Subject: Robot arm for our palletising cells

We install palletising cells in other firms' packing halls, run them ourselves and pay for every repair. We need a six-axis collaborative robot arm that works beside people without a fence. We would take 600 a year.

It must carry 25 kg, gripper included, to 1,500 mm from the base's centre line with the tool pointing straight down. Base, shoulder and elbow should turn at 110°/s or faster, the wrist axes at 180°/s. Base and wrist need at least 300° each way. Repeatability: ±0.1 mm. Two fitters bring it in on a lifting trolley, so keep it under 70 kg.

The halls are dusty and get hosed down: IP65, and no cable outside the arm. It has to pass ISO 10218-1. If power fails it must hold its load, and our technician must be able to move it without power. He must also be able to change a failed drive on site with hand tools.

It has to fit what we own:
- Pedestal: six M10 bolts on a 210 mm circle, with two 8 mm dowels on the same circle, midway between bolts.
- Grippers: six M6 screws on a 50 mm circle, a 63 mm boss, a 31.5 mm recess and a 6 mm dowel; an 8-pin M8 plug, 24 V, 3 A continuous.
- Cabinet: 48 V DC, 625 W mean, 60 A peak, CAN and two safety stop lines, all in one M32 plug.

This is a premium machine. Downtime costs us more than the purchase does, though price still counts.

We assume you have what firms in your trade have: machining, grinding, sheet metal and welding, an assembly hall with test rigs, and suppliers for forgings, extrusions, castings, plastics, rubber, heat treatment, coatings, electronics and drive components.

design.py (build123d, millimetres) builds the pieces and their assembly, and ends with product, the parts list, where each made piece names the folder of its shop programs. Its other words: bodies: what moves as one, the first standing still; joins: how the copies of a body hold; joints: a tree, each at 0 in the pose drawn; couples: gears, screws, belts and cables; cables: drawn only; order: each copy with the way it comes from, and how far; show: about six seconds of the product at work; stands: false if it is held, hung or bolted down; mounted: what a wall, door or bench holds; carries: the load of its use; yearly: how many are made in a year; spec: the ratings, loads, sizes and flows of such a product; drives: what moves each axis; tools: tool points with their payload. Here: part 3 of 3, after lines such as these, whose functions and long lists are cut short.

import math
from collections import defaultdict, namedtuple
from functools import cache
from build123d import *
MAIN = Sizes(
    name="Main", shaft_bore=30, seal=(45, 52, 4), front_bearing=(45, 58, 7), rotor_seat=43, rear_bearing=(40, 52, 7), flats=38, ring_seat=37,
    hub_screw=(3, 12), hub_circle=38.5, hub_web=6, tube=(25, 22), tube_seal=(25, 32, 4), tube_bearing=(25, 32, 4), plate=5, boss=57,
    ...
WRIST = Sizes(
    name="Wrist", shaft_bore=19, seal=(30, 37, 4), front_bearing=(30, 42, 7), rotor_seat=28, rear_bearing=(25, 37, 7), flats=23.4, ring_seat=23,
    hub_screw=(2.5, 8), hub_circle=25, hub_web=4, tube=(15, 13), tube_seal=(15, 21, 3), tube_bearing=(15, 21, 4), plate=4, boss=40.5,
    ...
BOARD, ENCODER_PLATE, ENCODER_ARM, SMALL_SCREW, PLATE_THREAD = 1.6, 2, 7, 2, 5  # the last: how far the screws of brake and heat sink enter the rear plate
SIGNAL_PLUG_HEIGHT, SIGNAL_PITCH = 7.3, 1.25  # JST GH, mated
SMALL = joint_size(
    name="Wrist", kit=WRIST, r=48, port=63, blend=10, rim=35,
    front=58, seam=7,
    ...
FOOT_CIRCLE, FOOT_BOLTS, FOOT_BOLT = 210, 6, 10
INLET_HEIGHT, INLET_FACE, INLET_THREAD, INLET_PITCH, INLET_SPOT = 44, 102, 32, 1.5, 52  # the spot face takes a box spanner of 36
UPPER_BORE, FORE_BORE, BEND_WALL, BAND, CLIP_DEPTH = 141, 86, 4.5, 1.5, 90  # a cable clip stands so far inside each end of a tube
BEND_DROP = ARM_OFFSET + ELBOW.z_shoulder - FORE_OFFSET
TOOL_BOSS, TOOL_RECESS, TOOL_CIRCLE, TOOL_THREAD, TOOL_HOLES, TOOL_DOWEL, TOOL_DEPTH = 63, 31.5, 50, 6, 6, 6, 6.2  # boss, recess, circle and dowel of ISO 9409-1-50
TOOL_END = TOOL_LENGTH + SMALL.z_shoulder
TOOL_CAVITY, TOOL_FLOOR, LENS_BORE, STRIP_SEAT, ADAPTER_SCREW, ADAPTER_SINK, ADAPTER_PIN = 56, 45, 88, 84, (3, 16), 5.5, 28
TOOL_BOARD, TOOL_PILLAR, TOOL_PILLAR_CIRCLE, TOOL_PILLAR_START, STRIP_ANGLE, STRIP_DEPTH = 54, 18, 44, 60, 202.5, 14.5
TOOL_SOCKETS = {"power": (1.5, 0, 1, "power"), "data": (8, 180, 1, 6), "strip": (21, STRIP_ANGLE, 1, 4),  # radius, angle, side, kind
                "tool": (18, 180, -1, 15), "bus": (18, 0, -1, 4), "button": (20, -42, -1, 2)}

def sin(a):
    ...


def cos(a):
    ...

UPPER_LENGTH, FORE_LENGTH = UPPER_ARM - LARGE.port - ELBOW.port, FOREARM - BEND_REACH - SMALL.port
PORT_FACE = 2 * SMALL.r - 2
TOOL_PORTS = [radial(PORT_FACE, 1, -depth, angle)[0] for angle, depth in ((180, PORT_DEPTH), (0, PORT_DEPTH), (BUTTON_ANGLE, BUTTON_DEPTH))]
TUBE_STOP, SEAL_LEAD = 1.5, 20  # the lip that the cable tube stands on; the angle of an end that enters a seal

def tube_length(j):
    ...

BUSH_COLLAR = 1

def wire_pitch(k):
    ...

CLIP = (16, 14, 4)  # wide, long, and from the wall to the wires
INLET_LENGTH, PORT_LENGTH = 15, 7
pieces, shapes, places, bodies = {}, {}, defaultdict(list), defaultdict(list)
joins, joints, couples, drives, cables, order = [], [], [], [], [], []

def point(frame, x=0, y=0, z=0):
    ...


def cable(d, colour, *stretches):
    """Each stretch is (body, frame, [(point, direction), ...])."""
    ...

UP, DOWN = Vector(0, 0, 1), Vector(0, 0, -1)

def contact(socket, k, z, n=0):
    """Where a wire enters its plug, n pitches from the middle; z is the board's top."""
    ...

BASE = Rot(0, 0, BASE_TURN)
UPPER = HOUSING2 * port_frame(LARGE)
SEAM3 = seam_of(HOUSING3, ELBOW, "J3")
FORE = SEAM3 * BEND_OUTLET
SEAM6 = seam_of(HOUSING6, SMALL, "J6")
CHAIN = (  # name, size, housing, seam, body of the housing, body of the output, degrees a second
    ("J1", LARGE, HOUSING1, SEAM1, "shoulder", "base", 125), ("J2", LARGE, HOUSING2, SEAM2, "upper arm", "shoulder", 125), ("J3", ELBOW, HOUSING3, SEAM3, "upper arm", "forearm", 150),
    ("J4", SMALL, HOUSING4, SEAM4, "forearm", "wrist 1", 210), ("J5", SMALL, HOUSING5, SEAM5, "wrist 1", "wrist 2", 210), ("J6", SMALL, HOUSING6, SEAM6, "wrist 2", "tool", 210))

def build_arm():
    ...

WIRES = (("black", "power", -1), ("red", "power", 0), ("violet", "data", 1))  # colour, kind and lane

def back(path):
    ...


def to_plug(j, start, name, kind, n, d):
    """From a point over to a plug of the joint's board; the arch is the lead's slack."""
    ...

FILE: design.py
def through_axis(c, kind, n, k):
    """In at the output flange, loose through the cable tube, and over to the board."""
    _, j, frame, seam, shell, driven, _ = c
    y, top = n * wire_pitch(k), j.z_flange + TUBE_STOP + tube_length(j) + BUSH_COLLAR
    return [(driven, seam, [((0, y, j.seam / 2 - BUSH_COLLAR), UP)]), (shell, frame, to_plug(j, lambda z: Vector(0, y, top), "axis", kind, n, k.wire))]


def through_port(c, kind, n, k, side):
    """In at the port, up between cartridge and wall, and over to the board. side: -1 where the lanes arrive mirrored."""
    _, j, frame, _, shell, _, _ = c
    x, y, bend = (j.cartridge / 2 + j.r - j.wall) / 2, side * n * wire_pitch(k), 4 * k.wire
    return [(shell, frame, [((x + bend, y, 0), (-1, 0, 0)), ((x, y, bend), UP), *to_plug(j, lambda z: Vector(x, y, z), "port", kind, n, k.wire)])]


def through_clips(bore, length, y):
    return [((bore / 2 - CLIP[2], y, z + end * CLIP[1] / 2), UP) for z in (CLIP_DEPTH, length - CLIP_DEPTH) for end in (-1, 1)]


def service_loop(d, name, spot, turn):
    """From a fitting of the tool flange once round the cavity and up to its plug, so the plug is mated with the board lifted out. The crimped contacts pass the fitting's hole, and get their shell after."""
    (radius, angle, _, _), start, r, bend = TOOL_SOCKETS[name], spot.position, 13, 3.1 * d
    entry, level = math.degrees(math.atan2(start.Y, start.X)), max(start.Z, d / 2 + 0.3 - TOOL_FLOOR)
    top = TOOL_PILLAR - TOOL_FLOOR - SIGNAL_PLUG_HEIGHT
    on_loop = lambda a, size, z: ((size * cos(a), size * sin(a), z), (-turn * sin(a), turn * cos(a), 0))
    rise = angle - turn * math.degrees(bend / radius)
    loop = [on_loop(entry + turn * a, r, level) for a in (90, 180, 270)] + [on_loop(rise, radius, top - bend), ((radius * cos(angle), radius * sin(angle), top), UP)]
    cable(d, "grey", ("tool", SEAM6 * spot, [((0, 0, -PORT_LENGTH), DOWN), ((0, 0, (TOOL_CAVITY - PORT_FACE) / 2), DOWN)]), ("tool", SEAM6, loop))

def build_harness():
    """Single, finely stranded wires. Nothing grips them in a joint: they lie straight in its tube at 0, and a turn each way spreads from plug to plug or clip, over 250 to 500 mm.
    Each lead is plugged at its far end before the seam is closed, drawn back through the tube, and plugged under the cap last."""
    leave = lambda stretches: [(body, frame, back(path)) for body, frame, path in stretches[::-1]]
    j1, j2, j3, j4, j5, j6 = CHAIN
    for colour, kind, n in WIRES:
        heavy, light = n * wire_pitch(MAIN), n * wire_pitch(WRIST)
        inlet = [((INLET_FACE - INLET_LENGTH, heavy, INLET_HEIGHT), (-1, 0, 0)), ((40, heavy, INLET_HEIGHT), (-1, 0, 0)), ((0, heavy, INLET_HEIGHT + 40), UP)]
        cable(MAIN.wire, colour, ("base", BASE, inlet), *through_axis(j1, kind, n, MAIN))
        cable(MAIN.wire, colour, *leave(through_port(j1, kind, n, MAIN, -1)), *through_axis(j2, kind, n, MAIN))
        cable(MAIN.wire, colour, *leave(through_port(j2, kind, n, MAIN, 1)), ("upper arm", UPPER, through_clips(UPPER_BORE, UPPER_LENGTH, -heavy)), *through_port(j3, kind, n, MAIN, -1))
        cable(WRIST.wire, colour, *leave(through_axis(j3, kind, n, WRIST)), ("forearm", SEAM3, [((0, light, -10), DOWN), ((BEND_DROP - 10, light, -BEND_DROP), (1, 0, 0))]),
              ("forearm", FORE, through_clips(FORE_BORE, FORE_LENGTH, light)), *through_port(j4, kind, n, WRIST, 1))
        for near, far in ((j4, j5), (j5, j6)):
            cable(WRIST.wire, colour, *leave(through_axis(near, kind, n, WRIST)), *through_port(far, kind, n, WRIST, -1))
        end = contact(TOOL_SOCKETS[kind], WRIST, TOOL_PILLAR - TOOL_FLOOR + BOARD, (n + 0.5) * (kind == "power"))
        mouth = Vector(max(end.X, -3), end.Y, SMALL.seam / 2 - BUSH_COLLAR)
        cable(WRIST.wire, colour, leave(through_axis(j6, kind, n, WRIST))[0], ("tool", SEAM6, [(mouth, DOWN), (end, DOWN)]))
    for d, name, spot, turn in zip((2.8, 2, 0.8), ("tool", "bus", "button"), TOOL_PORTS, (1, 1, -1)):
        service_loop(d, name, spot, turn)
    radius, over = TOOL_SOCKETS["strip"][0], TOOL_PILLAR - TOOL_FLOOR + BOARD + SIGNAL_PLUG_HEIGHT
    cable(1, "grey", ("tool", SEAM6 * Rot(0, 0, STRIP_ANGLE), [((STRIP_SEAT / 2, 0, -STRIP_DEPTH), (-1, 0, 0)), ((radius - STRIP_DEPTH - over, 0, -STRIP_DEPTH), (-1, 0, 0)), ((radius, 0, over), DOWN)]))


build_arm()
build_harness()


def copies(piece):
    shape = shapes[piece]()
    return [spot * shape for spot in places[piece]]


if __name__ == "__main__":
    assembly = Compound(children=[
        *copies("Base"),  # Base
        *copies("Base cover"),  # Base cover
        *copies("Base gasket"),  # Base gasket
        *copies("Bend band"),  # Bend band
        *copies("Elbow band"),  # Elbow band
        *copies("Elbow bend"),  # Elbow bend
        *copies("Elbow cable tube"),  # Elbow cable tube
        *copies("Elbow cap"),  # Elbow cap
        *copies("Elbow clamp half"),  # Elbow clamp half
        *copies("Elbow gasket"),  # Elbow gasket
        *copies("Elbow housing"),  # Elbow housing
        *copies("Elbow motor cartridge"),  # Elbow motor cartridge
        *copies("Elbow motor shaft"),  # Elbow motor shaft
        *copies("Elbow output flange"),  # Elbow output flange
        *copies("Elbow rear plate"),  # Elbow rear plate
        *copies("Elbow seam ring"),  # Elbow seam ring
        *copies("Forearm coupling"),  # Forearm coupling
        *copies("Forearm tube"),  # Forearm tube
        *copies("Large cable tube"),  # Large cable tube
        *copies("Large cap"),  # Large cap
        *copies("Large clamp half"),  # Large clamp half
        *copies("Large gasket"),  # Large gasket
        *copies("Large housing"),  # Large housing
        *copies("Large motor cartridge"),  # Large motor cartridge
        *copies("Large motor shaft"),  # Large motor shaft
        *copies("Large output flange"),  # Large output flange
        *copies("Large rear plate"),  # Large rear plate
        *copies("Large seam ring"),  # Large seam ring
        *copies("Lens gasket"),  # Lens gasket
        *copies("Light lens"),  # Light lens
        *copies("Main drive board"),  # Main drive board
        *copies("Main encoder plate"),  # Main encoder plate
        *copies("Main heat sink"),  # Main heat sink
        *copies("Shoulder band"),  # Shoulder band
        *copies("Tool adapter"),  # Tool adapter
        *copies("Tool board"),  # Tool board
        *copies("Tool flange"),  # Tool flange
        *copies("Upper arm coupling"),  # Upper arm coupling
        *copies("Upper arm tube"),  # Upper arm tube
        *copies("Wrist band"),  # Wrist band
        *copies("Wrist cable tube"),  # Wrist cable tube
        *copies("Wrist cap"),  # Wrist cap
        *copies("Wrist clamp half"),  # Wrist clamp half
        *copies("Wrist drive board"),  # Wrist drive board
        *copies("Wrist encoder plate"),  # Wrist encoder plate
        *copies("Wrist gasket"),  # Wrist gasket
        *copies("Wrist heat sink"),  # Wrist heat sink
        *copies("Wrist housing"),  # Wrist housing
        *copies("Wrist motor cartridge"),  # Wrist motor cartridge
        *copies("Wrist motor shaft"),  # Wrist motor shaft
        *copies("Wrist output flange"),  # Wrist output flange
        *copies("Wrist rear plate"),  # Wrist rear plate
        *copies("Wrist seam ring"),  # Wrist seam ring
        *copies("Base connector"),  # Base connector
        *copies("Bearing 6702 inner ring"),  # Bearing 6702 inner ring
        *copies("Bearing 6702 outer ring"),  # Bearing 6702 outer ring
        *copies("Bearing 6705 inner ring"),  # Bearing 6705 inner ring
        *copies("Bearing 6705 outer ring"),  # Bearing 6705 outer ring
        *copies("Bearing 6805 inner ring"),  # Bearing 6805 inner ring
        *copies("Bearing 6805 outer ring"),  # Bearing 6805 outer ring
        *copies("Bearing 6806 inner ring"),  # Bearing 6806 inner ring
        *copies("Bearing 6806 outer ring"),  # Bearing 6806 outer ring
        *copies("Bearing 6808 inner ring"),  # Bearing 6808 inner ring
        *copies("Bearing 6808 outer ring"),  # Bearing 6808 outer ring
        *copies("Bearing 6809 inner ring"),  # Bearing 6809 inner ring
        *copies("Bearing 6809 outer ring"),  # Bearing 6809 outer ring
        *copies("Elbow bearing inner ring"),  # Elbow bearing inner ring
        *copies("Elbow bearing outer ring"),  # Elbow bearing outer ring
        *copies("Elbow brake"),  # Elbow brake
        *copies("Elbow brake armature"),  # Elbow brake armature
        *copies("Elbow brake disc"),  # Elbow brake disc
        *copies("Elbow circular spline"),  # Elbow circular spline
        *copies("Elbow flexspline"),  # Elbow flexspline
        *copies("Elbow rotor"),  # Elbow rotor
        *copies("Elbow stator"),  # Elbow stator
        *copies("Elbow stator winding"),  # Elbow stator winding
        *copies("Elbow wave generator"),  # Elbow wave generator
        *copies("Forearm cable clip"),  # Forearm cable clip
        *copies("Hand guiding button"),  # Hand guiding button
        *copies("LED strip"),  # LED strip
        *copies("Large bearing inner ring"),  # Large bearing inner ring
        *copies("Large bearing outer ring"),  # Large bearing outer ring
        *copies("Large brake"),  # Large brake
        *copies("Large brake armature"),  # Large brake armature
        *copies("Large brake disc"),  # Large brake disc
        *copies("Large circular spline"),  # Large circular spline
        *copies("Large flexspline"),  # Large flexspline
        *copies("Large rotor"),  # Large rotor
        *copies("Large stator"),  # Large stator
        *copies("Large stator winding"),  # Large stator winding
        *copies("Large wave generator"),  # Large wave generator
        *copies("Main lead grommet"),  # Main lead grommet
        *copies("Main motor encoder reader"),  # Main motor encoder reader
        *copies("Main motor encoder ring"),  # Main motor encoder ring
        *copies("Main motor plug"),  # Main motor plug
        *copies("Main output encoder"),  # Main output encoder
        *copies("Main output encoder hub"),  # Main output encoder hub
        *copies("Main power plug"),  # Main power plug
        *copies("Main shaft seal"),  # Main shaft seal
        *copies("Main thermal pad"),  # Main thermal pad
        *copies("Main tube bush"),  # Main tube bush
        *copies("Main tube seal"),  # Main tube seal
        *copies("Nylon washer M2.5"),  # Nylon washer M2.5
        *copies("Nylon washer M3"),  # Nylon washer M3
        *copies("O-ring 104x2"),  # O-ring 104x2
        *copies("O-ring 107x1.5"),  # O-ring 107x1.5
        *copies("O-ring 120x1.5"),  # O-ring 120x1.5
        *copies("O-ring 144x1.5"),  # O-ring 144x1.5
        *copies("O-ring 49x1.5"),  # O-ring 49x1.5
        *copies("O-ring 54x1"),  # O-ring 54x1
        *copies("O-ring 77x1"),  # O-ring 77x1
        *copies("O-ring 87x1.5"),  # O-ring 87x1.5
        *copies("Power plug"),  # Power plug
        *copies("Set screw M3x3"),  # Set screw M3x3
        *copies("Signal plug 15 way"),  # Signal plug 15 way
        *copies("Signal plug 2 way"),  # Signal plug 2 way
        *copies("Signal plug 3 way"),  # Signal plug 3 way
        *copies("Signal plug 4 way"),  # Signal plug 4 way
        *copies("Signal plug 5 way"),  # Signal plug 5 way
        *copies("Signal plug 6 way"),  # Signal plug 6 way
        *copies("Tool bus socket"),  # Tool bus socket
        *copies("Tool socket"),  # Tool socket
        *copies("Upper arm cable clip"),  # Upper arm cable clip
        *copies("Wrist bearing inner ring"),  # Wrist bearing inner ring
        *copies("Wrist bearing outer ring"),  # Wrist bearing outer ring
        *copies("Wrist brake"),  # Wrist brake
        *copies("Wrist brake armature"),  # Wrist brake armature
        *copies("Wrist brake disc"),  # Wrist brake disc
        *copies("Wrist circular spline"),  # Wrist circular spline
        *copies("Wrist flexspline"),  # Wrist flexspline
        *copies("Wrist lead grommet"),  # Wrist lead grommet
        *copies("Wrist motor encoder reader"),  # Wrist motor encoder reader
        *copies("Wrist motor encoder ring"),  # Wrist motor encoder ring
        *copies("Wrist motor plug"),  # Wrist motor plug
        *copies("Wrist output encoder"),  # Wrist output encoder
        *copies("Wrist output encoder hub"),  # Wrist output encoder hub
        *copies("Wrist rotor"),  # Wrist rotor
        *copies("Wrist shaft seal"),  # Wrist shaft seal
        *copies("Wrist stator"),  # Wrist stator
        *copies("Wrist stator winding"),  # Wrist stator winding
        *copies("Wrist thermal pad"),  # Wrist thermal pad
        *copies("Wrist tube bush"),  # Wrist tube bush
        *copies("Wrist tube seal"),  # Wrist tube seal
        *copies("Wrist wave generator"),  # Wrist wave generator
        *copies("Countersunk screw M3x8"),  # Countersunk screw M3x8
        *copies("Countersunk screw M4x10"),  # Countersunk screw M4x10
        *copies("Countersunk screw M5x20"),  # Countersunk screw M5x20
        *copies("Dowel 2.5x8"),  # Dowel 2.5x8
        *copies("Dowel 3x10"),  # Dowel 3x10
        *copies("Dowel 4x12"),  # Dowel 4x12
        *copies("Dowel 4x18"),  # Dowel 4x18
        *copies("Dowel 4x28"),  # Dowel 4x28
        *copies("Dowel 4x6"),  # Dowel 4x6
        *copies("Dowel 4x8"),  # Dowel 4x8
        *copies("Dowel 6x16"),  # Dowel 6x16
        *copies("Dowel 8x20"),  # Dowel 8x20
        *copies("Pillar M2.5x12"),  # Pillar M2.5x12
        *copies("Pillar M2.5x18"),  # Pillar M2.5x18
        *copies("Pillar M2.5x23"),  # Pillar M2.5x23
        *copies("Pillar M2.5x25"),  # Pillar M2.5x25
        *copies("Pillar M2.5x40"),  # Pillar M2.5x40
        *copies("Pillar M3x10"),  # Pillar M3x10
        *copies("Pillar M3x15"),  # Pillar M3x15
        *copies("Pillar M3x25"),  # Pillar M3x25
        *copies("Pillar M3x28"),  # Pillar M3x28
        *copies("Pillar M3x40"),  # Pillar M3x40
        *copies("Pillar M3x60"),  # Pillar M3x60
        *copies("Screw M2.5x10"),  # Screw M2.5x10
        *copies("Screw M2.5x20"),  # Screw M2.5x20
        *copies("Screw M2.5x30"),  # Screw M2.5x30
        *copies("Screw M2.5x6"),  # Screw M2.5x6
        *copies("Screw M2.5x8"),  # Screw M2.5x8
        *copies("Screw M2x6"),  # Screw M2x6
        *copies("Screw M3x12"),  # Screw M3x12
        *copies("Screw M3x16"),  # Screw M3x16
        *copies("Screw M3x25"),  # Screw M3x25
        *copies("Screw M3x30"),  # Screw M3x30
        *copies("Screw M3x35"),  # Screw M3x35
        *copies("Screw M3x6"),  # Screw M3x6
        *copies("Screw M3x8"),  # Screw M3x8
        *copies("Screw M4x12"),  # Screw M4x12
        *copies("Screw M4x20"),  # Screw M4x20
        *copies("Screw M4x30"),  # Screw M4x30
        *copies("Screw M5x25"),  # Screw M5x25
        *copies("Screw M5x40"),  # Screw M5x40
        *copies("Screw M6x35"),  # Screw M6x35
        *copies("Screw M6x50"),  # Screw M6x50
    ])

product = {
    "name": "Six-axis collaborative arm, 25 kg, 1500 mm",
    "yearly": 600,
    "pieces": pieces,
    "bodies": dict(bodies),
    "joins": joins,
    "joints": joints,
    "couples": couples,
    "drives": drives,
    "tools": [{"on": "Tool flange-1", "at": point(SEAM6, z=-TOOL_END), "payload_kg": 25}],
    "carries": [{"on": ["Tool flange-1"], "newtons": 245}],
    # Supply, from the cabinet (left out) through the base connector: 48 V safety extra-low voltage, 13 A mean and 60 A peak; the connector's shell earths the base.
    #   It runs on 4 mm2 and XT60 plugs to the elbow's board, and from there (20 A peak) on 1.5 mm2 and XT30 plugs. The controller plans all moves within these currents:
    #   J2 and J3 lifting the rated load at their top speeds together take 55 A. The cabinet has the rail's breaker and the resistor that takes the braking energy.
    # Stop: the cabinet's safety relays feed two 48 V lines, A and B, in the data cable. They slow the arm by its motors, then open both; a broken or pulled cable does so at once.
    #   On each board, with no firmware between, A turns off the 24 V that feeds brake and gate drivers; B shuts the gate drivers down and opens a second switch in the brake's return.
    # Each drive board passes rail, stop lines and CAN on. Behind its own fuse and surge diode it makes 24 V (1 A), 12 V (gate drivers), 5 V (encoders) and 3.3 V (controller, CAN).
    #   Motor: three-phase bridge on a heat sink, three leads to the motor plug. Crest currents at rated and peak torque: J1, J2 41 and 59 A, J3 24 and 40 A, on 4 mm2; J4 to J6 8 and 13 A, on 1 mm2.
    #   Brake: lifted at 24 V, then pulsed to 10 V mean (3.5 W, in the wrist 1.7 W); two leads to the outer pins of a 3-way plug. The winding's thermistor: a 2-way plug. Both encoders (SSI): a 5-way plug each.
    # The tool board, behind its fuse, makes 12 or 24 V (3 A, 5 A peak) for the 8-pin tool socket and 5 V for the LED strip, reads the button and the RS485 socket, and ends the CAN bus.
    #   Its controller switches the tool's supply on and reads its current at a shunt. It shuts the supply off at once over 5 A, and after a second over 3 A.
    #   The 8-pin socket has two pins for the supply, two for 0 V, two inputs and two outputs; the 4-pin socket has the analogue input, 0 V and the RS485 pair, with a TVS array at its plug.
    #   The leads of an encoder, a thermistor, a socket, the button or the strip are drawn as one cable
    "cables": cables,
    "order": order,
    "show": [
        {"light": True, "seconds": 0.2},
        {"move": {"J1": -40, "J2": 55, "J3": 5, "J4": -30, "J5": 5, "J6": -180}, "seconds": 1.3},
        {"move": {"J2": 75, "J3": 20, "J4": 5}, "seconds": 0.5},
        {"move": {"J2": 50, "J3": 0, "J4": -40}, "seconds": 0.5},
        {"move": {"J1": 130, "J6": 180}, "seconds": 2.5},
        {"move": {"J2": 85, "J3": -25, "J4": -30}, "seconds": 0.6},
        {"move": {"J1": 65, "J2": 35, "J3": -10, "J4": 0, "J5": -70, "J6": 90}, "seconds": 0.8},
        {"move": {"J1": 0, "J2": 0, "J3": 0, "J4": 0, "J5": 0, "J6": 0}, "seconds": 0.8}],
    "stands": False,
    "mounted": ["Base-1"],
    "spec": {"grams": 58000, "volts": 48, "watts": 625, "ip": 65,
             "mates": [["Base-1", f"PCD {FOOT_CIRCLE}"], ["Tool flange-1", f"PCD {TOOL_CIRCLE}"], ["Tool flange-1", "M6"]]},
}
